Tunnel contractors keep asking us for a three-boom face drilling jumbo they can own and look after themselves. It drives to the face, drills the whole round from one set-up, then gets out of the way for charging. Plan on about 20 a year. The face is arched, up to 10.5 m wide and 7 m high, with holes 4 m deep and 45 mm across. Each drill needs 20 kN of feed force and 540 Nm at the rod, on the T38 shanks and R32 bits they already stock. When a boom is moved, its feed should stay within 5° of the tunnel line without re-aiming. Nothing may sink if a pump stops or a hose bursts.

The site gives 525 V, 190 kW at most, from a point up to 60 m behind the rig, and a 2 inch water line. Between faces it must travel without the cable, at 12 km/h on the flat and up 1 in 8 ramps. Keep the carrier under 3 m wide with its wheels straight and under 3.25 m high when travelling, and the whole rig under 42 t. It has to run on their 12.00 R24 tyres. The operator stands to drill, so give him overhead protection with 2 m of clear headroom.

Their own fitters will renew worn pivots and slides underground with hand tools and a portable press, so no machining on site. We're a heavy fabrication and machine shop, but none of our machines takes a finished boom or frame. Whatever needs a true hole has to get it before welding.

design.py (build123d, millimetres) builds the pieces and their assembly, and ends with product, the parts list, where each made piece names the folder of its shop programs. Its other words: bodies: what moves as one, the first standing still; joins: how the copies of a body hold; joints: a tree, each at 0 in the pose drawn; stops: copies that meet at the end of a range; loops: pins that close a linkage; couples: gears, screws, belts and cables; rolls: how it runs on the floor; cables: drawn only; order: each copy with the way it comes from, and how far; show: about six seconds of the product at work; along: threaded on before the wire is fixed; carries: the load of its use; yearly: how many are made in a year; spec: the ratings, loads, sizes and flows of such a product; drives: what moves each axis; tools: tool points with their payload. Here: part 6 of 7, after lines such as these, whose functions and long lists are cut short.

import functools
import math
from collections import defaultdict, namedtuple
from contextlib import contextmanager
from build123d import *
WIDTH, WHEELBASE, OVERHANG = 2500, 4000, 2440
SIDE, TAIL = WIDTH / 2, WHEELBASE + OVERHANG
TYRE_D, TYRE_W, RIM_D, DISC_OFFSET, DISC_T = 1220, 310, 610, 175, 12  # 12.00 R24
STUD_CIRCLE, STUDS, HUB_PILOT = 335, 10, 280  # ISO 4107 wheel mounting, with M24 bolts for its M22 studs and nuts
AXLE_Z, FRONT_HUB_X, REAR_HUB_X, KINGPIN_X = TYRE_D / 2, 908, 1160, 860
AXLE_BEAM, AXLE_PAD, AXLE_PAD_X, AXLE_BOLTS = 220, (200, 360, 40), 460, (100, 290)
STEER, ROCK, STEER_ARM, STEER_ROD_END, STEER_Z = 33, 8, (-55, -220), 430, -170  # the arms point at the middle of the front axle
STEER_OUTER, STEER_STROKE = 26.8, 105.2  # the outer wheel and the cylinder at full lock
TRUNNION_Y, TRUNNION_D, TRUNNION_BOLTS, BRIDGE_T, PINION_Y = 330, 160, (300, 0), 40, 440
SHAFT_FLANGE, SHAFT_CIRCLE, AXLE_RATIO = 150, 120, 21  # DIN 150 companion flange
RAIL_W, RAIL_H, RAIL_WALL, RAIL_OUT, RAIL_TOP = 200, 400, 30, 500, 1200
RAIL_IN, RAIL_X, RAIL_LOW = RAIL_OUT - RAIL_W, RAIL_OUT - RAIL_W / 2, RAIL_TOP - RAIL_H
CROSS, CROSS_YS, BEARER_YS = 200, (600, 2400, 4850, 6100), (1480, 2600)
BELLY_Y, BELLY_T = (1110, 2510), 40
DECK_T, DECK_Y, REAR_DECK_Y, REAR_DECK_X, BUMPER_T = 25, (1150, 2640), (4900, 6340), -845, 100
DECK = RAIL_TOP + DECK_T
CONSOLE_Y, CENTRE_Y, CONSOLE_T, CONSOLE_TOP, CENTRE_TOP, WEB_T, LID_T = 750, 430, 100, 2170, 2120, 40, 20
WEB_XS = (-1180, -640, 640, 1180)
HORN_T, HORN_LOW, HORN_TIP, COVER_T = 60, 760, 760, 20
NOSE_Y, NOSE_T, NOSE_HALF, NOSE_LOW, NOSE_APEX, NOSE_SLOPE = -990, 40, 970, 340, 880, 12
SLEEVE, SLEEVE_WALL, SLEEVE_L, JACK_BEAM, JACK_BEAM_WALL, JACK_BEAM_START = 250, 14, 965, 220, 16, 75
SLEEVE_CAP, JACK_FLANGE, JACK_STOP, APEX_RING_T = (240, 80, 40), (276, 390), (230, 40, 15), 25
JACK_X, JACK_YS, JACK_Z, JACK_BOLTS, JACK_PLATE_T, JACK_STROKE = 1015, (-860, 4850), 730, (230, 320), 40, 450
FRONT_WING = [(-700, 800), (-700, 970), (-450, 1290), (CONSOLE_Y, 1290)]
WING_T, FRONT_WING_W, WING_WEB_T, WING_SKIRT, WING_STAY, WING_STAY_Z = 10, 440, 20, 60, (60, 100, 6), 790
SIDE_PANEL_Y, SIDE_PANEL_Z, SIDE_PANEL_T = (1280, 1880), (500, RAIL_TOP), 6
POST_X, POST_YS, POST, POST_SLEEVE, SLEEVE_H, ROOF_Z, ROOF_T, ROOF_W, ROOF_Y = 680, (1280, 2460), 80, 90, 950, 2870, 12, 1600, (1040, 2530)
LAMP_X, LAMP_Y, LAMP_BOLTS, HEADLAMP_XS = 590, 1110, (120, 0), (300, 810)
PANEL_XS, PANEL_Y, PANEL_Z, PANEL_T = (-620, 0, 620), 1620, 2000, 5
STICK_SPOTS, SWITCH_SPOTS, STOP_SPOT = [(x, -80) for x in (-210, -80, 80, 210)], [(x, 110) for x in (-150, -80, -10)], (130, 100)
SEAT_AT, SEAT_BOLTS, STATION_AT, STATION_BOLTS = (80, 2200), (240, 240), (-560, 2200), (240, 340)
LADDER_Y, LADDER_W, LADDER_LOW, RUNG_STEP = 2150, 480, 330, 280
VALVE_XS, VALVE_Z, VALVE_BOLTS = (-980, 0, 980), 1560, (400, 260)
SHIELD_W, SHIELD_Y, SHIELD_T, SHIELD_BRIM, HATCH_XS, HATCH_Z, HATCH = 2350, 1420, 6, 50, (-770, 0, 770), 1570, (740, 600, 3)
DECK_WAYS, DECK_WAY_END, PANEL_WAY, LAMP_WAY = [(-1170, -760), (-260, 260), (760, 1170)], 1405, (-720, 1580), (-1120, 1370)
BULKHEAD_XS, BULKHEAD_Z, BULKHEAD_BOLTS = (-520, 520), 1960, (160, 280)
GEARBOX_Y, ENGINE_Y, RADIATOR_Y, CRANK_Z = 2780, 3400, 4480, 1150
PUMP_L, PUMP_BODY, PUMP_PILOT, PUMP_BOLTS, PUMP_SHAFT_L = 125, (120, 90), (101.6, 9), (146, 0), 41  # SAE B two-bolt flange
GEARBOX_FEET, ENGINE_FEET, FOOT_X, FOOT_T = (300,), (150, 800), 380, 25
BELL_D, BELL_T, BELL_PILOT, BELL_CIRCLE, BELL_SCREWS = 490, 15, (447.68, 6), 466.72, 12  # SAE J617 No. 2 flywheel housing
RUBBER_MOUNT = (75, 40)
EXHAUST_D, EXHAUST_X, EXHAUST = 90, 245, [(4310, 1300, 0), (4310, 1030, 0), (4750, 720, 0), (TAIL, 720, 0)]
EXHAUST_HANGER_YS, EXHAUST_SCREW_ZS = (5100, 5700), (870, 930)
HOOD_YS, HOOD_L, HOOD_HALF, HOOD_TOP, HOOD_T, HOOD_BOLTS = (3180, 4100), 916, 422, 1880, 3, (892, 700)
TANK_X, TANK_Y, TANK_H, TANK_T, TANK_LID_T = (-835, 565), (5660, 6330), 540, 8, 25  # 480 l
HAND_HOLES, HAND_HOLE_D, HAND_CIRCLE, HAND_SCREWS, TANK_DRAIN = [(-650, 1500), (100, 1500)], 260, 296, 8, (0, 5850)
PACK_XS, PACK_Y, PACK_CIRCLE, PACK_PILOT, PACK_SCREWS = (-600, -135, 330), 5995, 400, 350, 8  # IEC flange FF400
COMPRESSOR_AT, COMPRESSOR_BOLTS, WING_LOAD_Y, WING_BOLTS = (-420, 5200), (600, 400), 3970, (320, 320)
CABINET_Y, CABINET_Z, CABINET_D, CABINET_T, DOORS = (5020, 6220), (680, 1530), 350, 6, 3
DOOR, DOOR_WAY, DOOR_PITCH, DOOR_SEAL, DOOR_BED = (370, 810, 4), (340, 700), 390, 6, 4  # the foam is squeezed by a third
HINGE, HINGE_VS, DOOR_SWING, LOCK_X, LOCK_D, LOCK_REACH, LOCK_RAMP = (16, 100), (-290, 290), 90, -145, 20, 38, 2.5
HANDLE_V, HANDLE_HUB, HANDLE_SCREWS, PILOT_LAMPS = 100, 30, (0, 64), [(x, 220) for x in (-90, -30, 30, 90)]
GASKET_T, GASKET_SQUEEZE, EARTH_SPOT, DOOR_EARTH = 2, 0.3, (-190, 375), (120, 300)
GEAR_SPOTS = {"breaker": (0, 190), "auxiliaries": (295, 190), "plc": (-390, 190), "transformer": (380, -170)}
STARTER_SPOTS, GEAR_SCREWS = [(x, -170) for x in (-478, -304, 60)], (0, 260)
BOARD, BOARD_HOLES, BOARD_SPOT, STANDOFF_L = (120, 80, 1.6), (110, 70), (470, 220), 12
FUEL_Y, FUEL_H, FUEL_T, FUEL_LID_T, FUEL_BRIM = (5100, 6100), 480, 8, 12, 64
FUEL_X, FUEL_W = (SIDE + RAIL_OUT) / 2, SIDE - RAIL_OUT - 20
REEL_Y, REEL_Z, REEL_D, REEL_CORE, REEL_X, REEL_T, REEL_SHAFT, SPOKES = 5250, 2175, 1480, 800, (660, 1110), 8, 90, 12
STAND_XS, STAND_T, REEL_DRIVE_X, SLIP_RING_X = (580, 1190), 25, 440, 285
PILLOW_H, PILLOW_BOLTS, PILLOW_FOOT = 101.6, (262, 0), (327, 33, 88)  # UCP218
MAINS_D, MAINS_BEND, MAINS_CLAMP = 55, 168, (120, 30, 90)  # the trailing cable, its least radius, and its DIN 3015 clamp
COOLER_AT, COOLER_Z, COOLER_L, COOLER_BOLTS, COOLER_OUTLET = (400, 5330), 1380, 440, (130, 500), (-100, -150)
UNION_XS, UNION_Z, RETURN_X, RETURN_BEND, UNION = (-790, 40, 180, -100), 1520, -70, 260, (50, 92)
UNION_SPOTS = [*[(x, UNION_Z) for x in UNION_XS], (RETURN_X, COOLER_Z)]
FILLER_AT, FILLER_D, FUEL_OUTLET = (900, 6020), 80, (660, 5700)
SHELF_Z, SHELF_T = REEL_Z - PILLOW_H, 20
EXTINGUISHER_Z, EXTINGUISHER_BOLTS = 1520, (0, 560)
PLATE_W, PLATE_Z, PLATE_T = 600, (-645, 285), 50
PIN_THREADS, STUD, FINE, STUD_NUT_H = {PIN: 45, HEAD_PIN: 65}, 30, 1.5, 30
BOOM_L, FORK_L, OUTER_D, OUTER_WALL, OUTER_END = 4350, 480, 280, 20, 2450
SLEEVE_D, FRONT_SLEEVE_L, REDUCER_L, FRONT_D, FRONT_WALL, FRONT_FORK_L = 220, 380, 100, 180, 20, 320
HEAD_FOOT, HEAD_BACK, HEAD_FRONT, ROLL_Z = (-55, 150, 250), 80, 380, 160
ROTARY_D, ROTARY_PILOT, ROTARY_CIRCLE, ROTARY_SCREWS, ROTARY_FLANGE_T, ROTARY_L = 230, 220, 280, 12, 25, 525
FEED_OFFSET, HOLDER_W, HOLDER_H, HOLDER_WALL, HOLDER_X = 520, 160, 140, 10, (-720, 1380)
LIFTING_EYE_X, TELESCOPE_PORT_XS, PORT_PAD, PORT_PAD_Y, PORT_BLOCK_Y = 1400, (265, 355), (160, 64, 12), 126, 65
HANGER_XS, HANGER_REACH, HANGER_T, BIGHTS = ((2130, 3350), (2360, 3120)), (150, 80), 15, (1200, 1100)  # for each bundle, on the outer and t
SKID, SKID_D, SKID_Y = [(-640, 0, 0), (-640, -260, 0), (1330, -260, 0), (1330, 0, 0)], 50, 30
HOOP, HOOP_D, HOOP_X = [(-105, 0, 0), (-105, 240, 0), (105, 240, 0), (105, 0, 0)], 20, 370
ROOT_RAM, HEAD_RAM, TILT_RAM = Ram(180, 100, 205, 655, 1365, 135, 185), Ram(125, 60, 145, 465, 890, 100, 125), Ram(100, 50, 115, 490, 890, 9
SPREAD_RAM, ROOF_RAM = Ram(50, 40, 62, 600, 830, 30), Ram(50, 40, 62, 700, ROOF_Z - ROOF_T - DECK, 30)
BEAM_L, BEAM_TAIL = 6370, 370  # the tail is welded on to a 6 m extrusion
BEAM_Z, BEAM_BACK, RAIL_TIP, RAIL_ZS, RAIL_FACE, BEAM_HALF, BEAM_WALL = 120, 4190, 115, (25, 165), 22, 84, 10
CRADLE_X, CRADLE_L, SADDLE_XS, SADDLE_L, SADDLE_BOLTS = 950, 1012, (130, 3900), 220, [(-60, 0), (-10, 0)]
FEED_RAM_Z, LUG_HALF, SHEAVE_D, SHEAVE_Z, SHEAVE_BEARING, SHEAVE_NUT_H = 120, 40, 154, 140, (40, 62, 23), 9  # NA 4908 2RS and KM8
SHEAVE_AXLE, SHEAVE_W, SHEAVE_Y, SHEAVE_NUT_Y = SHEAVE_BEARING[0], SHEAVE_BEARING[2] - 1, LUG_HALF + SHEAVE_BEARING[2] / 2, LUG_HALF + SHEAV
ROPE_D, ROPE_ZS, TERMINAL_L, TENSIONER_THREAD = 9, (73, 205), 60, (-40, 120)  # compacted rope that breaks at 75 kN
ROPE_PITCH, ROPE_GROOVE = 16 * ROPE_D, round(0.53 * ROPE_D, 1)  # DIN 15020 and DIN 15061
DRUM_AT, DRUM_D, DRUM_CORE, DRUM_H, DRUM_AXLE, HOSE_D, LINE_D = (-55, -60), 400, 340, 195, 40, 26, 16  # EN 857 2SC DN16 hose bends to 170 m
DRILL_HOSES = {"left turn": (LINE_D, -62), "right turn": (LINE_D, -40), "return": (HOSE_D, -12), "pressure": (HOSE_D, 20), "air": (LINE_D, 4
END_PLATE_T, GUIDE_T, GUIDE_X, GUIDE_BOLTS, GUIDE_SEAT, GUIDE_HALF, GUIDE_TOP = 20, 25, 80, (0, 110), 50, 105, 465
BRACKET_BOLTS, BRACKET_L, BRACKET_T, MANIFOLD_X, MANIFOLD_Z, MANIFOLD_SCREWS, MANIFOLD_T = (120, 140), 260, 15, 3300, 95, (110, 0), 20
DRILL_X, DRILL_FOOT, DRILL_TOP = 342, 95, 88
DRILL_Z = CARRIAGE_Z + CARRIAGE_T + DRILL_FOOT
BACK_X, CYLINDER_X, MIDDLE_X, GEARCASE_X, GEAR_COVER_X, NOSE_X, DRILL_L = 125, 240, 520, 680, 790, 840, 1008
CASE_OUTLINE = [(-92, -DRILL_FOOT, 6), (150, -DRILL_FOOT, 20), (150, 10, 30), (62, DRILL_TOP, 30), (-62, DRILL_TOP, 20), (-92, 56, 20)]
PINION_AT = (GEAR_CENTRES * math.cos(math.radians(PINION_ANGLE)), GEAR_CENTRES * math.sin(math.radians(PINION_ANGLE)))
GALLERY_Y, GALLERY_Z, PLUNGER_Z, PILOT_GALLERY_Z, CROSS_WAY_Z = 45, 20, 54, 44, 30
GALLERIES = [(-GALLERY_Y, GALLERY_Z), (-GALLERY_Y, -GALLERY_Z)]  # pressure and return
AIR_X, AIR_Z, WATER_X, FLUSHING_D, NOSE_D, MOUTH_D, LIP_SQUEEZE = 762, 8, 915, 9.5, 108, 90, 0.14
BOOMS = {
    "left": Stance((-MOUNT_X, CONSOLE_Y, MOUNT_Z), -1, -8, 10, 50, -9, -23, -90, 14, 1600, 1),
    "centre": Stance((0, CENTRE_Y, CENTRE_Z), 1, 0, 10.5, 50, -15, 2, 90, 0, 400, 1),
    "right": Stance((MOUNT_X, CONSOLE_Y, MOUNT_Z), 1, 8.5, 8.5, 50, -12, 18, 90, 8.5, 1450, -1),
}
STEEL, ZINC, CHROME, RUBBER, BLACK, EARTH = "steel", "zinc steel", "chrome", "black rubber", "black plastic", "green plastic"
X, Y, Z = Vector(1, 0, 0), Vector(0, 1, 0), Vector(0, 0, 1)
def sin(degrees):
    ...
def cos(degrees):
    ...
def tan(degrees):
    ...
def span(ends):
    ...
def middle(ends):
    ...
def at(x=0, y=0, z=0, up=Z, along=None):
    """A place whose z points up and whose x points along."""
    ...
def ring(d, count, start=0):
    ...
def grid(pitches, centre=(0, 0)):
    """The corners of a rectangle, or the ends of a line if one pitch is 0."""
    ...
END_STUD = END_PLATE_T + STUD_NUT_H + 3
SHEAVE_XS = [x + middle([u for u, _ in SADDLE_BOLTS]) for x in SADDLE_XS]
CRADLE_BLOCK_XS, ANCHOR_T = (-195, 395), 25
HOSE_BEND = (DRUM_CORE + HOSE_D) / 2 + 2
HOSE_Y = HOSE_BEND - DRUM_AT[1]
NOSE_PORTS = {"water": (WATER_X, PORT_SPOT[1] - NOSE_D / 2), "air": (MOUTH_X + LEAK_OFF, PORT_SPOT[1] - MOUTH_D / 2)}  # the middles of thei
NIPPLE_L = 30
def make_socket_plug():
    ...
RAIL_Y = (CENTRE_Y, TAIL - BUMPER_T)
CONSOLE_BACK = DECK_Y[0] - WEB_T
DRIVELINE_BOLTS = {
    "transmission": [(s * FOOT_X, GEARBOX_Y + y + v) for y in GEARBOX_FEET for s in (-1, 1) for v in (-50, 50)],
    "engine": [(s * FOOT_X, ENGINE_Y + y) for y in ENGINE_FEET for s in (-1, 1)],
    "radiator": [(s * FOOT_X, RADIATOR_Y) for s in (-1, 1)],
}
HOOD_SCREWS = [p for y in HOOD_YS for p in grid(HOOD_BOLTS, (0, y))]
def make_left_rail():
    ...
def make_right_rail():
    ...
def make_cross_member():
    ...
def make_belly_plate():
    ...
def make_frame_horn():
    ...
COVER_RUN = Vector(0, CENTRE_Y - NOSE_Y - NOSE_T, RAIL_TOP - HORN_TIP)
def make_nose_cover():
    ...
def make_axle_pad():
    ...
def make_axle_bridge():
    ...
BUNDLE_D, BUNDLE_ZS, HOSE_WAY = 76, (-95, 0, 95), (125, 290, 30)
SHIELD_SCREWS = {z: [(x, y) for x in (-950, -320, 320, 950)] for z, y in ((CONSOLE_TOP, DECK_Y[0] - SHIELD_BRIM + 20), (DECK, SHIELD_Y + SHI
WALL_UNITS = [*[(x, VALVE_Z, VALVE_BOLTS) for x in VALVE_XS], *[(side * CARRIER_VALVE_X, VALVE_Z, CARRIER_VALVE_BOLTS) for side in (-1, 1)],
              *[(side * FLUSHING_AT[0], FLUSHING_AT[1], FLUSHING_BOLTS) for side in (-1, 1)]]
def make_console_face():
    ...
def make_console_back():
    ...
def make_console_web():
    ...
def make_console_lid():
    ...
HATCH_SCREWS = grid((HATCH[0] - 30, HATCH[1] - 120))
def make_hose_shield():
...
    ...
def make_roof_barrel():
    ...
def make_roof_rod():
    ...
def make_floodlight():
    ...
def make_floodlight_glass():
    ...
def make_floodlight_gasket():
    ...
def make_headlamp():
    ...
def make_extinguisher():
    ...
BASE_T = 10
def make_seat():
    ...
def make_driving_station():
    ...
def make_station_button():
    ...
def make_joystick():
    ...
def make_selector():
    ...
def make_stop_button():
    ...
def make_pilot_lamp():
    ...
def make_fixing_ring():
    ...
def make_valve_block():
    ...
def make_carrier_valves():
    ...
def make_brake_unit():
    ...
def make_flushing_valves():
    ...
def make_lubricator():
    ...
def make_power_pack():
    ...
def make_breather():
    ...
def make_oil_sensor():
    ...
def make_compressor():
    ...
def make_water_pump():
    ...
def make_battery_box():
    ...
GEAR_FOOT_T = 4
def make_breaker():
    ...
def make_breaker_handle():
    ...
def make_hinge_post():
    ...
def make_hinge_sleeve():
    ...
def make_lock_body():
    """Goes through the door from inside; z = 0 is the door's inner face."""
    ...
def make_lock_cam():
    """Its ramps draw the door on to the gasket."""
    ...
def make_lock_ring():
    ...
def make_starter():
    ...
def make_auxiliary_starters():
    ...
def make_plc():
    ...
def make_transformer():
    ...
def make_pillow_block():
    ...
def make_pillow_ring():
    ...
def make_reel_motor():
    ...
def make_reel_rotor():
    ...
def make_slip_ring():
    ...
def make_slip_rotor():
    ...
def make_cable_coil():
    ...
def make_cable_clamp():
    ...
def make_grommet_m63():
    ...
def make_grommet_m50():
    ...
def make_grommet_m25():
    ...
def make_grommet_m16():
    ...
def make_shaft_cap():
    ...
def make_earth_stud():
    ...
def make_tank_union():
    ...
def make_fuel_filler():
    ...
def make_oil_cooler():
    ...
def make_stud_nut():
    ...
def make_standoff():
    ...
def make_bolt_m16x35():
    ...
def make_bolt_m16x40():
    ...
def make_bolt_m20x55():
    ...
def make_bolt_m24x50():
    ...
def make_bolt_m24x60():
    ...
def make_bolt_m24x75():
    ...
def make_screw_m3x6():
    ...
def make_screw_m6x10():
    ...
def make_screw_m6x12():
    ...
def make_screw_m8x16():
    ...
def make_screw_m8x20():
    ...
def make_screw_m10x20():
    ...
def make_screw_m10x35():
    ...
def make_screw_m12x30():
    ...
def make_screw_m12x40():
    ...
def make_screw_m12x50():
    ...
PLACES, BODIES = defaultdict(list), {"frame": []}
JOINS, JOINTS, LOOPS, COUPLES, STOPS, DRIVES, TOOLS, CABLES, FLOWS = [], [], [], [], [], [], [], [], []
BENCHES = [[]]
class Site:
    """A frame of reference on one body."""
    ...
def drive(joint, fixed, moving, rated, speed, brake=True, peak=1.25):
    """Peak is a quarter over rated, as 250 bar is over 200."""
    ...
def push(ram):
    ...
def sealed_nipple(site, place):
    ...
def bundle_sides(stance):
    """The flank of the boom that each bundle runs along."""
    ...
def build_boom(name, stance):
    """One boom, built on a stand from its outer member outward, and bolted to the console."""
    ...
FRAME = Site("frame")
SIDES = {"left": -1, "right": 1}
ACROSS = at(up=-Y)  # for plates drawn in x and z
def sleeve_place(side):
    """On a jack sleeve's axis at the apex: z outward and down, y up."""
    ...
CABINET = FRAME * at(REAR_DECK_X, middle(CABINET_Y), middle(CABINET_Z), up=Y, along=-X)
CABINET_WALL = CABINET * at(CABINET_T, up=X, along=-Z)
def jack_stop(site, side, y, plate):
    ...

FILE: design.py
def weld_frame():
    put = FRAME.put
    rails = FRAME.step([FRAME.copy(make, at(side * RAIL_X, RAIL_Y[1], RAIL_TOP - RAIL_H / 2, up=-Y)) for make, side in ((make_left_rail, -1), (make_right_rail, 1))], Z, 500)
    for y in CROSS_YS:
        put(make_cross_member, at(-RAIL_IN, y, RAIL_TOP - RAIL_H / 2, up=X), Z, 500, weld=rails)
    put(make_belly_plate, at(0, middle(BELLY_Y), RAIL_LOW - BELLY_T / 2), -Z, weld=rails)
    for y in (-TRUNNION_Y, TRUNNION_Y):
        put(make_axle_bridge, at(0, WHEELBASE + y, RAIL_LOW - BRIDGE_T / 2), -Z, weld=rails)
    horns, bearers = [], {}
    for rail, side in zip(rails, SIDES.values()):
        out = X * side
        horns.append(put(make_frame_horn, at(side * (RAIL_OUT + HORN_T / 2), up=X), out, weld=rail))
        put(make_axle_pad, at(side * AXLE_PAD_X, 0, HORN_LOW - AXLE_PAD[2] / 2), -Z, weld=horns[-1])
        bearers[side] = [put(make_deck_bearer, at(side * RAIL_OUT, y, RAIL_TOP - CROSS / 2, up=out), weld=rail) for y in BEARER_YS]
        arm = put(make_outrigger, at(side * RAIL_OUT, JACK_YS[1], RAIL_TOP - RAIL_H / 2, up=out), weld=rail)
        plate = put(make_rear_jack_plate, at(side * (JACK_X - JACK_PLATE_T / 2), JACK_YS[1], up=X), out, weld=arm)
        jack_stop(FRAME, side, JACK_YS[1], plate)
        web = put(make_wing_web, at(side * (RAIL_OUT + WING_WEB_T / 2), up=X), out, weld=rail)
        put(make_rear_wing, at(side * (SIDE - REAR_WING_W / 2), up=X), Z, 500, weld=web)
    slope = COVER_RUN.normalized()
    put(make_nose_cover, at(*(Vector(0, CENTRE_Y, RAIL_TOP) - COVER_RUN / 2), up=X.cross(slope)) * Pos(0, 0, -COVER_T), weld=horns)
    nose = put(make_nose_plate, Pos(0, NOSE_Y + NOSE_T / 2, 0) * ACROSS, weld=horns)
    sleeves = []
    for name, side in SIDES.items():
        with FRAME.aside(f"{name} jack sleeve", -Y, 300):
            sleeves.append(put(make_jack_sleeve, sleeve_place(side), weld=[nose, *sleeves]))
            put(make_sleeve_floor, sleeve_place(side) * at(0, 0, SPREAD_SEAT - STUD / 2), -Plane(sleeve_place(side)).z_dir, weld=sleeves[-1])
            for up, z in ((1, SLEEVE_L - SLEEVE_CAP[1] / 2 - 10), (-1, JACK_BEAM_START + SPREAD_RAM.stroke + SLEEVE_CAP[1] / 4)):
                put(make_sleeve_cap, sleeve_place(side) * at(0, up * (SLEEVE + SLEEVE_CAP[2]) / 2, z, up=Y * up), weld=sleeves[-1])
    put(make_apex_ring, at(0, NOSE_Y - SLEEVE - APEX_RING_T / 2, SLEEVE_AXIS[1] + 15, up=-Y), weld=sleeves)

    face = put(make_console_face, Pos(0, CONSOLE_Y + CONSOLE_T / 2, 0) * ACROSS, Z, weld=rails + horns)
    for side in SIDES.values():
        stay = put(make_wing_stay, at(side * (RAIL_OUT + HORN_T), FRONT_WING[0][0] + (WING_T + WING_STAY[0]) / 2, WING_STAY_Z, up=X * side), weld=horns[side > 0])
        wing = put(make_front_wing, at(side * (SIDE - WING_T - FRONT_WING_W / 2), up=X), X * side, 500, weld=[face, stay])
        put(make_wing_skirt, at(side * (SIDE - WING_T / 2), up=X), X * side, weld=[face, stay, wing])
    webs = [put(make_centre_web, at(side * (PLATE_W / 2 - 100), (CENTRE_Y + CONSOLE_T + CONSOLE_Y) / 2, (RAIL_TOP + CENTRE_TOP - 70) / 2, up=X), -Y, weld=face) for side in (-1, 1)]
    put(make_centre_face, Pos(0, CENTRE_Y + CONSOLE_T / 2, 0) * ACROSS, weld=rails + webs)
    webs = [put(make_console_web, at(x, (CONSOLE_Y + CONSOLE_T + CONSOLE_BACK) / 2, (RAIL_TOP + CONSOLE_TOP - LID_T) / 2, up=X), Z, 1000, weld=face) for x in WEB_XS]
    back = put(make_console_back, Pos(0, CONSOLE_BACK + WEB_T / 2, 0) * ACROSS, Z, 1000, weld=rails + webs)
    put(make_console_lid, at(0, 0, CONSOLE_TOP - LID_T / 2), weld=[face, back])

    deck = put(make_deck, at(0, 0, DECK - DECK_T / 2), travel=1000, weld=rails)
    for side in SIDES.values():
        x = side * (SIDE - 50)
        stiles = FRAME.step([FRAME.copy(make_ladder_stile, at(x, LADDER_Y + k * (LADDER_W / 2 + 6), LADDER_LOW), weld=deck) for k in (-1, 1)], X * side, 200)
        FRAME.step([FRAME.copy(make_ladder_rung, at(x, LADDER_Y - LADDER_W / 2, LADDER_LOW + 30 + k * RUNG_STEP, up=Y), weld=stiles) for k in range(3)], X * side, 200)
        put(make_handrail, at(x, DECK_Y[0] + 450, DECK, up=X), Z, weld=deck)
        put(make_side_panel, at(side * (SIDE - 20 + SIDE_PANEL_T / 2), up=X), X * side, weld=[deck, bearers[side][0]])
    FRAME.several(make_post_sleeve, [(s * POST_X, y) for s in (-1, 1) for y in POST_YS], at(0, 0, DECK), weld=deck)
    for x in PANEL_XS:
        post = put(make_panel_post, at(x, PANEL_Y, DECK), weld=deck)
        with FRAME.aside(f"panel at {x}", Z, 200):
            top = put(make_panel_top, at(x, PANEL_Y, PANEL_Z - PANEL_T / 2), weld=post)
            put(make_panel_skirt, at(x, PANEL_Y, PANEL_Z - PANEL_T), -Z, weld=top)

    rear = put(make_rear_deck, at(0, 0, DECK - DECK_T / 2), weld=rails)
    bumper = put(make_bumper, Pos(0, TAIL - BUMPER_T / 2, 0) * ACROSS, Y, weld=rails)
    put(make_rear_guard, at(0, TAIL - BUMPER_T / 2, DECK, up=-Y), Z, weld=bumper)
    with FRAME.aside("oil tank", Z, 1300):
        shell = put(make_tank_shell, at(middle(TANK_X), middle(TANK_Y), DECK, up=X), weld=rear)
        ends = [put(make_tank_end, at(x - way.X * TANK_T / 2, middle(TANK_Y), DECK + TANK_H / 2, up=way), weld=shell) for x, way in zip(TANK_X, (-X, X))]
        put(make_tank_lid, at(0, 0, DECK + TANK_H + TANK_LID_T / 2), weld=[shell, *ends])
        FRAME.several(make_tank_union, UNION_SPOTS, Pos(0, TANK_Y[0], 0) * ACROSS, weld=shell)
    put(make_socket_plug, at(*TANK_DRAIN, DECK + TANK_T - 16, up=-Z), travel=60)
    for x, make in zip(STAND_XS, (make_inner_shelf, make_outer_shelf)):
        stand = put(make_reel_stand, at(x, REEL_Y, DECK, up=X), Z, weld=rear)
        put(make, at(0, REEL_Y, SHELF_Z - SHELF_T / 2, along=-Y), weld=stand)
    with CABINET.aside("cabinet", X, 500):
        shell = CABINET.put(make_cabinet_shell, weld=rear)
        ends = [CABINET.put(make_cabinet_end, at(0, 0, k * (span(CABINET_Y) - CABINET_T) / 2), Z * k, weld=shell) for k in (-1, 1)]
        CABINET_WALL.put(make_earth_stud, at(-EARTH_SPOT[0], EARTH_SPOT[1]), weld=shell)
        CABINET.put(make_cabinet_front, at(CABINET_D - CABINET_T / 2, up=X, along=-Z), weld=[shell, *ends])
    return rails, shell


def fit_fuel_tank():
    """It is welded all round and tried for leaks on the bench, and then bolted under the rear deck."""
    top = RAIL_TOP - FUEL_LID_T
    with FRAME.aside("fuel tank", X, 800, first=Z * -110):
        shell = FRAME.put(make_fuel_shell, at(FUEL_X, middle(FUEL_Y), top - FUEL_H, up=-Y))
        ends = [FRAME.put(make_fuel_end, at(FUEL_X, y + way.Y * FUEL_T / 2, top - FUEL_H / 2, up=way), weld=shell) for y, way in zip(FUEL_Y, (-Y, Y))]
        lid = FRAME.put(make_fuel_lid, at(0, 0, top + FUEL_LID_T / 2), weld=[shell, *ends])
        FRAME.put(make_fuel_filler, at(*FILLER_AT, RAIL_TOP), weld=lid)
        sealed_nipple(FRAME, at(*FUEL_OUTLET, RAIL_TOP))
        FRAME.put(make_socket_plug, at(FUEL_X, middle(FUEL_Y), top - FUEL_H, up=-Z), travel=60)
    FRAME.several(make_bolt_m16x35, [(x, -y) for x, y in FUEL_BOLTS], at(0, 0, top, up=-Z), 50)


def fit_exhaust():
    with FRAME.aside("exhaust", -Z, 500, first=Vector(0, 200, -150)):
        tube = FRAME.put(make_exhaust_pipe, at(EXHAUST_X, up=X))
        for y in EXHAUST_HANGER_YS:
            FRAME.put(make_exhaust_hanger, at(RAIL_IN - EXHAUST_HANGER_T / 2, y, up=X), weld=tube)
    FRAME.several(make_screw_m12x30, [(y, -z) for y in EXHAUST_HANGER_YS for z in EXHAUST_SCREW_ZS], at(RAIL_IN - EXHAUST_HANGER_T, up=-X))


def fit_wheel(hub, offset, way):
    place = at(0, 0, offset, up=way)
    return hub.step([hub.copy(make_rim, place), hub.copy(make_tyre, place)], Z, 600)[1]


def fit_running_gear(rails):
    """Axles, driveline and wheels; gives each wheel's joint with its tyres."""
    front = FRAME * Pos(0, 0, AXLE_Z)
    line = front.joint("hinge", "driveline", "driveline", (0, PINION_Y, 0), Y) * Pos(0, -PINION_Y, 0)
    hubs = {f"front {name} wheel": front.joint("hinge", f"front {name} wheel", f"front {name} wheel", (side * FRONT_HUB_X, 0, 0), X) * at(up=X * side) for name, side in SIDES.items()}
    _, pinion, *ends = front.step([front.copy(make_front_axle), line.copy(make_front_pinion, at(up=Y)), *[hub.copy(make_front_hub) for hub in hubs.values()]], -Z, 350)
    for side in SIDES.values():
        front.several(make_bolt_m24x75, grid(AXLE_BOLTS), at(side * AXLE_PAD_X, 0, AXLE_BEAM / 2 - 40, up=-Z))
    COUPLES.append({"follows": "driveline", "drive": "front left wheel", "ratio": AXLE_RATIO, "between": [pinion, ends[0]], "unit": True})

    rear = front.joint("hinge", "axle rock", "rear axle", (0, WHEELBASE, 0), Y, 0, (-ROCK, ROCK), holds_by="load")
    ram = rear.joint("slide", "steering cylinder", "steering rod", (0, STEER_ARM[1], STEER_Z), X)
    axle, rod = rear.copy(make_rear_axle), ram.copy(make_steering_rod)
    unit = [axle, rod, line.copy(make_rear_pinion, at(0, WHEELBASE, up=-Y)), *[front.copy(make_axle_support, at(0, WHEELBASE + y)) for y in (-TRUNNION_Y, TRUNNION_Y)]]
    for (name, side), make, rail in zip(SIDES.items(), (make_left_knuckle, make_right_knuckle), rails):
        pivot = rear.joint("hinge", f"{name} steering", f"{name} knuckle", (side * KINGPIN_X, 0, 0), Z, 0, (-STEER_OUTER, STEER) if side < 0 else None)
        track = ram.joint("hinge", f"{name} track rod", f"{name} track rod", (side * STEER_ROD_END, 0, 0), Z)
        LOOPS.append({"between": [track.body, pivot.body], "at": list(pivot.point(side * STEER_ARM[0], STEER_ARM[1], STEER_Z)), "axis": list(Z)})
        joint = f"rear {name} wheel"
        hubs[joint] = pivot.joint("hinge", joint, joint, (side * (REAR_HUB_X - KINGPIN_X), 0, 0), X) * at(up=X * side)
        unit += [track.copy(make_track_rod, at(along=X * side)), pivot.copy(make), hubs[joint].copy(make_rear_hub)]
        STOPS.append({"joint": "axle rock", "at": -side * ROCK, "between": [axle, rail]})
    STOPS.extend({"joint": "left steering", "at": lock, "between": [rod, axle]} for lock in (-STEER_OUTER, STEER))
    drive("left steering", axle, rod, 14000, 15)  # 118 kN on a lever of 125 at full lock
    rear.step(unit, -Z, 350)
    for y in (-TRUNNION_Y, TRUNNION_Y):
        front.several(make_bolt_m24x75, grid(TRUNNION_BOLTS), at(0, WHEELBASE + y, SUPPORT_TOP - 40, up=-Z), 90)

    idler = FRAME.joint("hinge", "idler", "idler", (0, GEARBOX_Y + DROP_FACE[0], IDLER_Z), Y) * Pos(0, -DROP_FACE[0], 0)
    crank = FRAME.joint("hinge", "crankshaft", "crankshaft", (0, ENGINE_Y, CRANK_Z), Y)
    mounts = DRIVELINE_BOLTS["transmission"] + DRIVELINE_BOLTS["engine"]
    FRAME.several(make_engine_mount, mounts, at(0, 0, RAIL_TOP))
    with FRAME.aside("power train", Z, 1000):
        diesel = FRAME.step([FRAME.copy(make_engine, at(0, ENGINE_Y)), crank.copy(make_crankshaft, at(up=Y))], Z, 900)
        _, *gears = FRAME.step([FRAME.copy(make_transmission, at(0, GEARBOX_Y)), line.copy(make_output_shaft, at(0, GEARBOX_Y, up=Y)), idler.copy(make_idler_gear, at(up=Y)),
                                crank.copy(make_torque_converter, at(0, GEARBOX_Y - ENGINE_Y, up=Y))], -Y, 100)
        bell = FRAME * at(0, ENGINE_Y - BELL_T, CRANK_Z, up=-Y)
        for spot in BELL_SPOTS:
            bell.steer([bell.copy(make_screw_m10x35, Pos(*spot))], Z * 40, Vector(*spot) * 2)
    FRAME.several(make_screw_m12x40, mounts, at(0, 0, RAIL_TOP + RUBBER_MOUNT[1] + FOOT_T), 60)
    pad = FRAME * Pos(0, GEARBOX_Y, 0) * PUMP_PAD
    FRAME.steer([pad.copy(make_carrier_pump), Site(crank.body, pad.frame).copy(make_pump_shaft)], Y * -120, Z * -700)
    pad.several(make_screw_m12x30, grid(PUMP_BOLTS), at(0, 0, BASE_T), 50)
    COUPLES.append({"follows": "idler", "drive": "driveline", "ratio": -DROP_GEAR / IDLER_D, "between": [gears[1], gears[0]], "unit": True})
    COUPLES.append({"follows": "crankshaft", "drive": "idler", "ratio": -IDLER_D / DROP_GEAR, "between": [gears[2], gears[1]], "unit": True})
    # All four wheels are driven, through differentials and three gears; one wheel is coupled, in top gear with the converter's 2.4 to 1
    drive("front left wheel", *diesel, 847 * 2.4 * AXLE_RATIO, 365, peak=1)
    FRAME.put(make_radiator, at(0, RADIATOR_Y), travel=800)
    FRAME.several(make_screw_m12x50, DRIVELINE_BOLTS["radiator"], at(0, 0, RAIL_TOP + FOOT_T), 60)
    for make, (start, end) in zip((make_front_shaft, make_rear_shaft), SHAFT_YS.values()):
        line.put(make, at(0, start, up=Y), -Z)
        for y, way in ((start + SHAFT_FLANGE_T, Y), (end - SHAFT_FLANGE_T, -Y)):
            line.several(make_screw_m12x30, ring(SHAFT_CIRCLE, 4, 45), at(0, y, up=way), 40, singly=True)
    with FRAME.aside("front hood", Z, 800):
        hood = FRAME.put(make_engine_hood, Pos(0, HOOD_YS[0], 0) * ACROSS, Z)
        FRAME.put(make_firewall, Pos(0, HOOD_YS[0] - (HOOD_L + HOOD_T) / 2, 0) * ACROSS, weld=hood)
    FRAME.put(make_engine_hood, Pos(0, HOOD_YS[1], 0) * ACROSS, Z, 800)
    FRAME.several(make_screw_m8x16, HOOD_SCREWS, at(0, 0, RAIL_TOP + HOOD_T))

    wheels = []
    for joint, hub in hubs.items():
        twin = joint.startswith("front")
        wheels.append([joint, fit_wheel(hub, DISC_T - DISC_OFFSET, Z), *([fit_wheel(hub, DISC_T + DISC_OFFSET, -Z)] if twin else [])])
        hub.several(make_bolt_m24x60 if twin else make_bolt_m24x50, ring(STUD_CIRCLE, STUDS), at(0, 0, DISC_T * (1 + twin)))
    return wheels


def fit_jack(name, site, side, y):
    flange = site * at(side * JACK_X, y, JACK_Z, along=X * side)
    ram = flange.joint("slide", name, name, (JACK_AXIS, 0, 0), -Z, 0, (0, JACK_STROKE))
    drive(name, *flange.step([flange.copy(make_jack), ram.copy(make_jack_ram)], X, 300), 245000, 50)
    flange.several(make_bolt_m20x55, grid(JACK_BOLTS), at(JACK_FLANGE_T, up=X))


def fit_jacks():
    for name, side in SIDES.items():
        sleeve = FRAME * sleeve_place(side)
        beam = sleeve.joint("slide", f"{name} jack beam", f"{name} jack beam", (0, 0, 0), Z, 0, (0, SPREAD_RAM.stroke))
        ram, floor = at(0, 0, SPREAD_SEAT), SPREAD_SEAT + SPREAD_RAM.closed
        drive(f"{name} jack beam", *sleeve.step([sleeve.copy(make_spread_barrel, ram), beam.copy(make_spread_rod, ram)], Z, 950), push(SPREAD_RAM), 100)
        with beam.aside(f"{name} jack beam", Z, 950):
            tube = beam.put(make_jack_beam)
            beam.put(make_beam_floor, at(0, 0, floor + END_PLATE_T / 2), weld=tube)
            plate = Site(beam.body).put(make_front_jack_plate, at(side * (JACK_X - JACK_PLATE_T / 2), up=X), X * side, weld=tube)
            jack_stop(Site(beam.body), side, JACK_YS[0], plate)
        beam.put(make_stud_nut, at(0, 0, floor + END_PLATE_T), travel=200)
        fit_jack(f"front {name} jack", Site(beam.body), side, JACK_YS[0])
        fit_jack(f"rear {name} jack", FRAME, side, JACK_YS[1])
        for x in HEADLAMP_XS:
            sleeve.put(make_headlamp, at(0, SLEEVE / 2, x, up=Y, along=Z), travel=50)


def fit_platform():
    floor = at(0, 0, DECK)
    for make, (x, z, bolts) in zip([make_valve_block] * 3 + [make_brake_unit, make_carrier_valves, make_flushing_valves, make_lubricator], WALL_UNITS):
        wall = at(x, DECK_Y[0], z, up=Y)
        FRAME.put(make, wall, Z, 900)
        FRAME.several(make_screw_m12x30, grid(bolts), wall * Pos(0, 0, BASE_T), 50)
    FRAME.steer([shield := FRAME.copy(make_hose_shield, at(up=X))], Z * 10, Y * -15, Z * 560, Y * -25, Z * 500)
    for z, spots in SHIELD_SCREWS.items():
        FRAME.several(make_screw_m8x20, spots, at(0, 0, z + SHIELD_T), 50)
    FRAME.put(make_grommet_m25, at(*LAMP_WAY, CONSOLE_TOP + SHIELD_T / 2), travel=30, snap=shield)
    for x in HATCH_XS:
        wall = at(x, SHIELD_Y + SHIELD_T / 2, HATCH_Z, up=Y)
        FRAME.steer([FRAME.copy(make_shield_hatch, wall * Pos(0, 0, HATCH[2] / 2))], Y * 3, Z * 1000)
        FRAME.several(make_screw_m6x10, HATCH_SCREWS, wall * Pos(0, 0, HATCH[2]), 50)
    for x in BULKHEAD_XS:
        FRAME.put(make_hose_bulkhead, at(x, CONSOLE_Y - LID_T / 2, BULKHEAD_Z, up=-Y))
        FRAME.several(make_screw_m12x40, grid(BULKHEAD_BOLTS), at(x, CONSOLE_Y - LID_T, BULKHEAD_Z, up=-Y))
    for x in PANEL_XS:
        for make, spots in ((make_joystick, STICK_SPOTS), (make_selector, SWITCH_SPOTS), (make_stop_button, [STOP_SPOT])):
            FRAME.several(make, spots, at(x, PANEL_Y, PANEL_Z))
        FRAME.several(make_fixing_ring, [(u, -v) for u, v in PANEL_SPOTS], at(x, PANEL_Y, PANEL_Z - PANEL_T, up=-Z))
    for makes, spot, bolts in (([make_seat], SEAT_AT, SEAT_BOLTS), ([make_driving_station, make_station_button], STATION_AT, STATION_BOLTS)):
        FRAME.step([FRAME.copy(make, at(*spot, DECK)) for make in makes], Z, 300)
        FRAME.several(make_screw_m12x30, grid(bolts, spot), floor * Pos(0, 0, BASE_T), 50)
    wall = at(-SIDE, CONSOLE_Y + CONSOLE_T / 2, EXTINGUISHER_Z)
    FRAME.put(make_extinguisher, wall, -X)
    FRAME.several(make_screw_m12x30, grid(EXTINGUISHER_BOLTS), wall * at(-5, up=-X))

    roof = FRAME.joint("slide", "roof", "roof", (*ROOF_RAM_SPOTS[0], DECK), Z, 0, (0, ROOF_RAM.stroke))
    roof = Site(roof.body)
    for spot in ROOF_RAM_SPOTS:
        ram = FRAME.step([FRAME.copy(make_roof_barrel, at(*spot, DECK)), roof.copy(make_roof_rod, at(*spot, DECK))], Z, 100)
        FRAME.put(make_stud_nut, at(*spot, RAIL_TOP, up=-Z), travel=40)
    drive("roof", *ram, 2 * push(ROOF_RAM), 60)  # two cylinders lift it; one is named
    under = ROOF_Z - ROOF_T
    with roof.aside("roof", Z, 1700):
        plate = roof.put(make_roof, at(0, middle(ROOF_Y), ROOF_Z, up=-Y), Z)
        for y in POST_YS:
            posts = roof.several(make_roof_post, grid((2 * POST_X, 0)), at(0, y, under, up=-Z), weld=plate)
            roof.put(make_roof_beam, at(POST / 2 - POST_X, y, under - 25, up=X), -Z, 1700, weld=[plate, *posts])
    roof.several(make_stud_nut, ROOF_RAM_SPOTS, at(0, 0, ROOF_Z))
    for side in SIDES.values():
        lamp = at(side * LAMP_X, LAMP_Y, under)
        roof.step([roof.copy(make, lamp) for make in (make_floodlight, make_floodlight_gasket, make_floodlight_glass)], -Y, 300)
        roof.several(make_screw_m12x30, grid(LAMP_BOLTS), lamp * Pos(0, 0, ROOF_T))


LID = DECK + TANK_H + TANK_LID_T
WING_LOAD_X = SIDE - REAR_WING_W / 2

def fit_power(cabinet):
    bed = GASKET_T - GASKET_SQUEEZE
    for x in PACK_XS:
        FRAME.put(make_pack_gasket, at(x, PACK_Y, LID + bed / 2))
        FRAME.put(make_power_pack, at(x, PACK_Y, LID + bed), travel=600)
        for side in (-1, 1):
            FRAME.steer([FRAME.copy(make_bolt_m16x40, at(x + u, PACK_Y + v, LID + bed + 20)) for u, v in PACK_BOLTS if v * side > 0], Z * 45, Y * (400 * side))
    for x, z in HAND_HOLES:
        wall = FRAME * at(x, TANK_Y[1], z, up=Y)
        wall.put(make_cover_gasket, at(0, 0, bed / 2))
        wall.put(make_tank_cover, at(0, 0, bed + TANK_T / 2))
        wall.several(make_screw_m8x20, ring(HAND_CIRCLE, HAND_SCREWS), at(0, 0, bed + TANK_T))
    FRAME.steer([FRAME.copy(make_oil_cooler, at(*COOLER_AT, DECK))], Z * 20, X * -300, Z * 1600)
    for side in (-1, 1):
        foot = at(*COOLER_AT, DECK + BASE_T)
        FRAME.steer([FRAME.copy(make_screw_m12x30, foot * Pos(u, v)) for u, v in grid(COOLER_BOLTS) if v * side > 0], Z * 50, Y * (15 * side), Z * 1500)
    FRAME.put(make_breather, at(*TANK_FITTINGS["breather"], LID))
    FRAME.put(make_oil_sensor, at(*TANK_FITTINGS["sensor"], LID), travel=400)
    FRAME.put(make_compressor, at(*COMPRESSOR_AT, DECK))
    FRAME.several(make_screw_m12x30, grid(COMPRESSOR_BOLTS), at(*COMPRESSOR_AT, DECK + BASE_T), 50)
    for make, side in ((make_water_pump, -1), (make_battery_box, 1)):
        place = at(side * WING_LOAD_X, WING_LOAD_Y, WING_TOP, along=Y)
        FRAME.put(make, place)
        FRAME.several(make_screw_m10x20, grid(WING_BOLTS), place * Pos(0, 0, BASE_T), 50)

    def seen(spots):
        return [(-u, v) for u, v in spots]
    for make, spot in zip((make_breaker, make_auxiliary_starters, make_plc, make_transformer), GEAR_SPOTS.values()):
        CABINET_WALL.several(make, seen([spot]), travel=450)
    CABINET_WALL.several(make_starter, seen(STARTER_SPOTS), travel=450)
    CABINET_WALL.several(make_screw_m6x10, seen(GEAR_HOLES), at(0, 0, GEAR_FOOT_T))
    board = CABINET_WALL * at(*seen([BOARD_SPOT])[0])
    board.several(make_standoff, grid(BOARD_HOLES))
    board.put(make_stop_board, at(0, 0, STANDOFF_L), travel=450)
    board.several(make_screw_m3x6, grid(BOARD_HOLES), at(0, 0, STANDOFF_L + BOARD[2]))
    for make, cable in zip((make_grommet_m63, make_grommet_m50, make_grommet_m25, make_grommet_m16), GLAND_HOLES):
        spots = [spot[:2] for spot in GLANDS.values() if spot.cable == cable]
        CABINET.several(make, spots, at(0, (span(CABINET_Z) - CABINET_T) / 2, up=Y, along=Z), 30, snap=cabinet)

    axis = FRAME * Pos(0, REEL_Y, REEL_Z)
    reel = axis.joint("hinge", "reel", "reel", (middle(REEL_X), 0, 0), X) * Pos(-middle(REEL_X), 0, 0)
    with reel.aside("reel", Z, 1000):
        shaft = reel.put(make_reel_shaft, at(REEL_SHAFT_X[0], up=X))
        flange = reel.put(make_reel_flange, at(REEL_X[0] - REEL_T / 2, up=X), travel=700, weld=shaft)
        core = reel.put(make_reel_core, at(REEL_X[0], up=X), travel=700, weld=flange)
        with reel.aside("outer reel flange", X, 300):
            flange = reel.put(make_reel_flange, at(REEL_X[1] + REEL_T / 2, up=X), weld=[shaft, core])
            reel.put(make_cable_clamp, at(REEL_X[1], 0, MAINS_BEND + MAINS_CLAMP[1] / 2, up=-X), weld=flange)
        BENCHES[-1].append({"put": [reel.copy(make_cable_coil, at(REEL_X[0], up=X))], "in_place": "wound"})
        for x, fixed, turning in ((STAND_XS[1], make_pillow_block, make_pillow_ring), (STAND_XS[0], make_pillow_block, make_pillow_ring),
                                  (REEL_DRIVE_X, make_reel_motor, make_reel_rotor), (SLIP_RING_X, make_slip_ring, make_slip_rotor)):
            unit = reel.step([axis.copy(fixed, at(x, up=X)), reel.copy(turning, at(x, up=X), clamp=shaft)], X if x > REEL_X[1] else -X, 600)
            if fixed is make_reel_motor:
                drive("reel", *unit, 600, 60)
        reel.put(make_shaft_cap, at(REEL_SHAFT_X[1], up=X), travel=40, press=shaft)
    for x in (*STAND_XS, REEL_DRIVE_X, SLIP_RING_X):
        axis.several(make_bolt_m20x55, grid(PILLOW_BOLTS[::-1]), at(x, 0, PILLOW_FOOT[1] - PILLOW_H), 70)


def fit_door(name, x):
    """Hinged at its forward edge; gives the door's site, on the cabinet's front."""
    front, hinge = CABINET_WALL * at(x, 0, CABINET_D - CABINET_T), Vector((DOOR[0] + HINGE[0]) / 2, 0, HINGE[0] / 2)
    door = front.joint("hinge", f"{name} door", f"{name} door", tuple(hinge), Y, 0, (0, DOOR_SWING), holds_by="hand", after={f"{name} lock": 90}) * Pos(-hinge)
    cam = door.joint("hinge", f"{name} lock", f"{name} lock cam", (LOCK_X, 0, DOOR_BED), Z, holds_by="hand")
    with door.aside(f"{name} door", Z, 300, first=X * 16):
        leaf = door.put(make_cabinet_door if x else make_switch_door, at(0, 0, DOOR_BED + DOOR[2] / 2))
        door.put(make_earth_stud, at(*DOOR_EARTH, DOOR_BED, up=-Z), weld=leaf)
        door.step([door.copy(make_lock_body, at(LOCK_X, 0, DOOR_BED)), cam.copy(make_lock_cam)], -Z, 40)
        door.put(make_lock_ring, at(LOCK_X, 0, DOOR_BED + DOOR[2]), travel=30)
        if not x:
            door.put(make_lamp_visor, at(0, PILOT_LAMPS[0][1] + 35, DOOR_BED + DOOR[2], up=-Y), Z, weld=leaf)
            door.several(make_pilot_lamp, PILOT_LAMPS, at(0, 0, DOOR_BED + DOOR[2]))
            door.several(make_fixing_ring, [(u, -v) for u, v in PILOT_LAMPS], at(0, 0, DOOR_BED, up=-Z))
    for v in HINGE_VS:
        knuckle = at(*(hinge + Y * v), up=Y)
        pair = front.step([door.copy(make_hinge_sleeve, knuckle, weld=leaf), front.copy(make_hinge_post, knuckle, weld="Cabinet front-1")], Z, 40)
    STOPS.append({"joint": f"{name} door", "at": DOOR_SWING, "between": pair})
    opened = {copy: list(front.way(Z * DOOR[0])) for copy in BODIES[door.body] + BODIES[cam.body]}
    front.steer([front.copy(make_door_gasket, at(0, 0, DOOR_SEAL / 2), glue="Cabinet front-1")], Z * (DOOR[0] / 2), Y * 1000, aside=opened)
    if not x:
        handle = door * at(0, HANDLE_V, DOOR_BED + DOOR[2])
        handle.put(make_breaker_handle, travel=60)
        handle.several(make_screw_m6x12, grid(HANDLE_SCREWS), at(0, 0, 6))
    return door


RAILS, CABINET_SHELL = weld_frame()
fit_fuel_tank()
fit_exhaust()
WHEELS = fit_running_gear(RAILS)
fit_jacks()
fit_platform()
fit_power(CABINET_SHELL)
CABINET_DOORS = [fit_door(name, x) for name, x in zip(("rear", "middle", "front"), DOOR_US)]
SITES = {name: build_boom(name, BOOMS[name]) for name in ("centre", "left", "right")}


# ======== Hoses, ropes and cables

def hang(d, *stations, finish=RUBBER):
    """A hose in a free curve through stations (site, point); each may add the way it runs there."""
    points = [site.point(*point) for site, point, *_ in stations]
    ways = [points[1] - points[0], *[(b - a).normalized() * (c - b).length + (c - b).normalized() * (b - a).length for a, b, c in zip(points, points[1:], points[2:])], points[-1] - points[-2]]
    ways = [(site.way(given[0]) if given else way).normalized() for (site, _, *given), way in zip(stations, ways)]
    CABLES.append({"d": d, "finish": finish, "through": [[s[0].body, list(p), list(w)] for s, p, w in zip(stations, points, ways)]})


def runs(d, *corners, site=FRAME, bend=None):
    """The stations of a line in straight runs, with a bend of that radius, or of 3.5 diameters, at each corner."""
    points = [Vector(corner) for corner in corners]
    ways = [(b - a).normalized() for a, b in zip(points, points[1:])]
    stations = [(site, points[0], ways[0])]
    for point, before, after in zip(points[1:], ways, ways[1:]):
        setback = (bend or 3.5 * d) * tan(before.get_angle(after) / 2)
        stations += [(site, point - before * setback, before), (site, point + after * setback, after)]
    return [*stations, (site, points[-1], ways[-1])]


def lay(d, *corners, site=FRAME, finish=RUBBER):
    hang(d, *runs(d, *corners, site=site), finish=finish)


def reeve(d, start, wheel, centre, across, ahead, *ends, finish=RUBBER):
    """Out from start, half round a wheel, and back through the ends (site, point, way)."""
    turn = [(wheel, Vector(centre) - across * cos(a) + ahead * (across.length * sin(a)), across.normalized() * sin(a) + ahead * cos(a)) for a in range(0, 181, 45)]
    stations = [(*start, ahead), *turn, *ends]
    CABLES.append({"d": d, "finish": finish, "through": [[site.body, list(site.point(*p)), list(site.way(w))] for site, p, w in stations]})


def rig_feed(stance, feed, saddles, cradle, **_):
    for side, x, anchor in ((1, SHEAVE_XS[1], TENSIONER_THREAD[1] + TERMINAL_L), (-1, SHEAVE_XS[0], BEAM_L - TERMINAL_L)):
        y = side * SHEAVE_Y
        reeve(ROPE_D, (feed, (anchor, y, ROPE_ZS[0])), saddles, (x, y, SHEAVE_Z), Z * (ROPE_PITCH / 2), X * side, (cradle, (side * (ANCHOR_T / 2 + TERMINAL_L), y, ROPE_ZS[1]), X * -side), finish=STEEL)
    side, drill, lane, bend = stance.hoses, cradle * Pos(DRILL_X - CRADLE_X, 0, DRILL_Z), -180, 70

    def alongside(hose, x, y, z=0):
        """Past the accumulators to a nipple on the drill's flank."""
        return [*[((u, lane, DRILL_HOSES[hose][1]), X) for u in (BACK_X, x - 4 * bend)], ((x - bend, lane, z), X), ((x, y - NIPPLE_L, z), Y)]
    ends = {"pressure": [((BACK_X - NIPPLE_L, *GALLERIES[0]), X)], "return": [((BACK_X - NIPPLE_L, *GALLERIES[1]), X)],
            **{hose: [((0, PINION_AT[0] - 22, DRILL_HOSES[hose][1]), X)] for hose in ("left turn", "right turn")},
            "air": alongside("air", AIR_X, CASE_OUTLINE[0][0], AIR_Z), "water": alongside("water", *NOSE_PORTS["water"])}
    for hose, (d, z) in DRILL_HOSES.items():
        if ends[hose][0][0][1] * side > GALLERY_Y:  # it follows the drum further round, to reach the drill's far side
            ends[hose].insert(0, ((-150, -side * 85, z), X + Y * (0.8 * side)))
        reeve(d, (feed, (MANIFOLD_X, side * HOSE_Y, DRILL_Z + z)), saddles, (SADDLE_XS[0] + DRUM_AT[0], -side * DRUM_AT[1], DRILL_Z + z), Y * (-side * HOSE_BEND), -X,
              *[(drill, *end) for end in ends[hose]])
    mouth, face = NOSE_PORTS["air"]  # a branch of the air hose goes on to the shank's guide
    hang(12, (drill, (AIR_X - bend, lane, AIR_Z), X), (drill, (NOSE_X - 20, lane, -30)), (drill, (mouth - 45, lane + 15, -22)), (drill, (mouth, face - NIPPLE_L, 0), Y))


def bight(outer, inner, k, side, reach):
    """Down through the outer member's hanger and up through the inner one's; it is over 200 longer than they lie apart with the telescope right out."""
    start, end = (HANGER_XS[k][0], side * (OUTER_D / 2 + reach), 0), (HANGER_XS[k][1], side * (SLEEVE_D / 2 + reach), 0)
    a, b = outer.point(*start), inner.point(*end)
    sag = [(site, site.local(a + (b - a) * share - Z * (BIGHTS[k] * depth))) for site, share, depth in ((outer, 0.03, 0.6), (outer, 0.5, 1), (inner, 0.97, 0.65))]
    return [(outer, start, -Z), *sag, (inner, end, Z)]


def bundle_route(stance, k, outer, inner, head, casing, holder, feed, **_):
    """A loop before the console, along the boom with a bight at the telescope, a sag under the head, and a bight up to the feed."""
    h, s, shift, (first, last) = stance.hand, bundle_sides(stance)[k], (-42, 42)[k], HANGER_XS[k]
    manifold, arch = (stance.hoses * (HOSE_Y + 22), 190 - shift), 250 + 85 * k * bool(stance.mount[0])
    telescope = [(outer, (first - arch, s * 290, arch), X), *bight(outer, inner, k, s, HANGER_REACH[0]), (inner, (last + arch, s * 345, arch), X + Y * (0.15 * s))]
    if not stance.mount[0]:
        return [(FRAME, (s * BULKHEAD_XS[1], CONSOLE_Y - LID_T / 2, BULKHEAD_Z + BUNDLE_ZS[2]), -Y), (FRAME, (s * 420, 250, 1750)), (FRAME, (s * 400, -200, 1330)),
                (FRAME, (s * 400, -620, 1620)), (outer, (1300, s * 300, 130)), *telescope, (inner, (4050, s * 320, -40)),
                (head, (250, s * 150, -230)), (casing, (shift, -200, -150)), (holder, (100 + shift, -300, -430)), (holder, (200 + shift, 90, -400)),
                (feed, (MANIFOLD_X + 480 + shift, 240, -20 - shift)), (feed, (MANIFOLD_X + MANIFOLD_T / 2, *manifold), -X)]
    sway = 120 if h < 0 else 20
    return [(FRAME, (h * BULKHEAD_XS[1], CONSOLE_Y - LID_T / 2, BULKHEAD_Z + BUNDLE_ZS[k]), -Y), (FRAME, (h * (560 + shift / 2), 330, 1680 + shift)),
            (FRAME, (h * (620 + shift), -130, 1330)), (FRAME, (h * (660 + shift), -700, 1060)), (FRAME, (h * (690 + shift), -1100, 1450)),
            (outer, (1540 - shift, s * 420, -20)), *telescope,
            (inner, (4000, s * 350, 150 + shift)), (head, (60, s * (350 + shift), 30)), (head, (560, s * (210 + shift), -280)), (casing, (20, s * 160, 190 + shift)),
            (casing, (410 + shift, s * 300, 50 + shift + sway)), (casing, (490 + shift, s * 880, 50 + shift + sway)), (casing, (430 + shift, s * 1240, -280 + sway)),
            (holder, (200 + shift, s * 1380, -720 + sway)), (holder, (HOOP_X + shift, s * 540, -680 + sway / 2)), (holder, (HOOP_X + shift, s * 175, SKID[1][1] - HOLDER_H / 2)),
            (feed, (MANIFOLD_X - MANIFOLD_T / 2, *manifold), Vector(0.6, 0, 0.8))]


def rig_boom(stance, outer, inner, head, casing, holder, feed, tilter, legs, **_):
    """Two wrapped bundles, and the single hoses that leave them for each cylinder."""
    h, routes = stance.hand, [bundle_route(stance, k, outer, inner, head, casing, holder, feed) for k in range(2)]
    for route in routes:
        hang(BUNDLE_D, *route)

    def branch(k, site, which=0):
        return [station[:2] for station in routes[k] if station[0] is site][which]
    for k, x in enumerate(TELESCOPE_PORT_XS):
        hang(LINE_D, branch(0, outer), (outer, (900, -h * 330, 90)), (outer, (x + 110, -h * (290 - 30 * k), 10), -X), (outer, (x, -h * (PORT_PAD_Y + 42), 0), Y * h))
    for k, (key, far, side) in enumerate((("a", "b", -1), ("b", "a", 1))):
        root, port, s, (first, last) = legs["root", key], ROOT_RAM.outer / 2, bundle_sides(stance)[k], HANGER_XS[k]
        cap = ROOT_RAM.stroke - 30
        hang(LINE_D, routes[k][2], *runs(LINE_D, (0, 0, -port - 58), (cap, 0, -port - 58), (cap, 0, -port), site=root))
        # Through its flow divider, the rod side of each root cylinder feeds the cap side of the opposite head cylinder, so that both run out together.
        # That keeps the feed within a few degrees of parallel; the head's own valves trim the rest.
        hang(LINE_D, (root, (-25, side * port, 0), Y * side), (root, (10, side * (port + 70), 100)), (outer, (1120, side * 210, 90)), (outer, (1750, (side + s) * 90, 190 + 20 * k)),
             (outer, (first - 110, s * 215, 120)), *bight(outer, inner, k, s, HANGER_REACH[1]), (inner, (last, s * 218, 170)), (inner, (last + 10, (s - side) * 80, 360 + 20 * k)),
             (legs["head", far], (HEAD_RAM.stroke - 60, 0, HEAD_RAM.outer / 2), -Z))
        case, port = legs["head", key], HEAD_RAM.outer / 2
        hang(LINE_D, branch(k, inner, 2), (inner, (3660, s * 300, 420)), (case, (70, 0, port + 130)), (case, (-25, 0, port), -Z))
        x = HEAD_FRONT + 120 + 160 * k
        hang(LINE_D, branch(k, head, -1), (head, (x, 0, -100)), (head, (x, 0, ROLL_Z - ROTARY_D / 2), Z))
        x = -160 - 400 * k
        hang(LINE_D, branch(k, holder, -2), (tilter, (x - 60, 0, -230)), (tilter, (x, 0, -TILT_RAM.outer / 2), Z))
    stud = HOLDER_X[1] + END_STUD
    hang(LINE_D, branch(1, holder, -1), (holder, (600, -h * 110, -420)), (holder, (1000, -h * 60, -260)), (holder, (stud, -h * 50, -200)), (holder, (stud + 110, -h * 20, -95)), (holder, (stud, 0, 0), -X))
    y = stance.hoses * (RAIL_TIP + 20)
    lay(LINE_D, (MANIFOLD_X - MANIFOLD_T / 2, y, MANIFOLD_Z), (-115, y, MANIFOLD_Z), (-115, 0, FEED_RAM_Z), (-END_STUD, 0, FEED_RAM_Z), site=feed)


def gland(name, z):
    u, v, _ = GLANDS[name]
    return REAR_DECK_X - v, middle(CABINET_Y) + u, z


OVER, UNDER, PORTS_LOW, PORTS_TOP = UNION_Z, 930, VALVE_Z - 100, VALVE_Z + 100  # levels of the runs over the wings and under the deck, and of the valve blocks' ports


def station_port(x, y, level):
    """Up through the deck into the driving station."""
    return [(STATION_AT[0] + x, STATION_AT[1] + y, z) for z in (level, DECK)]
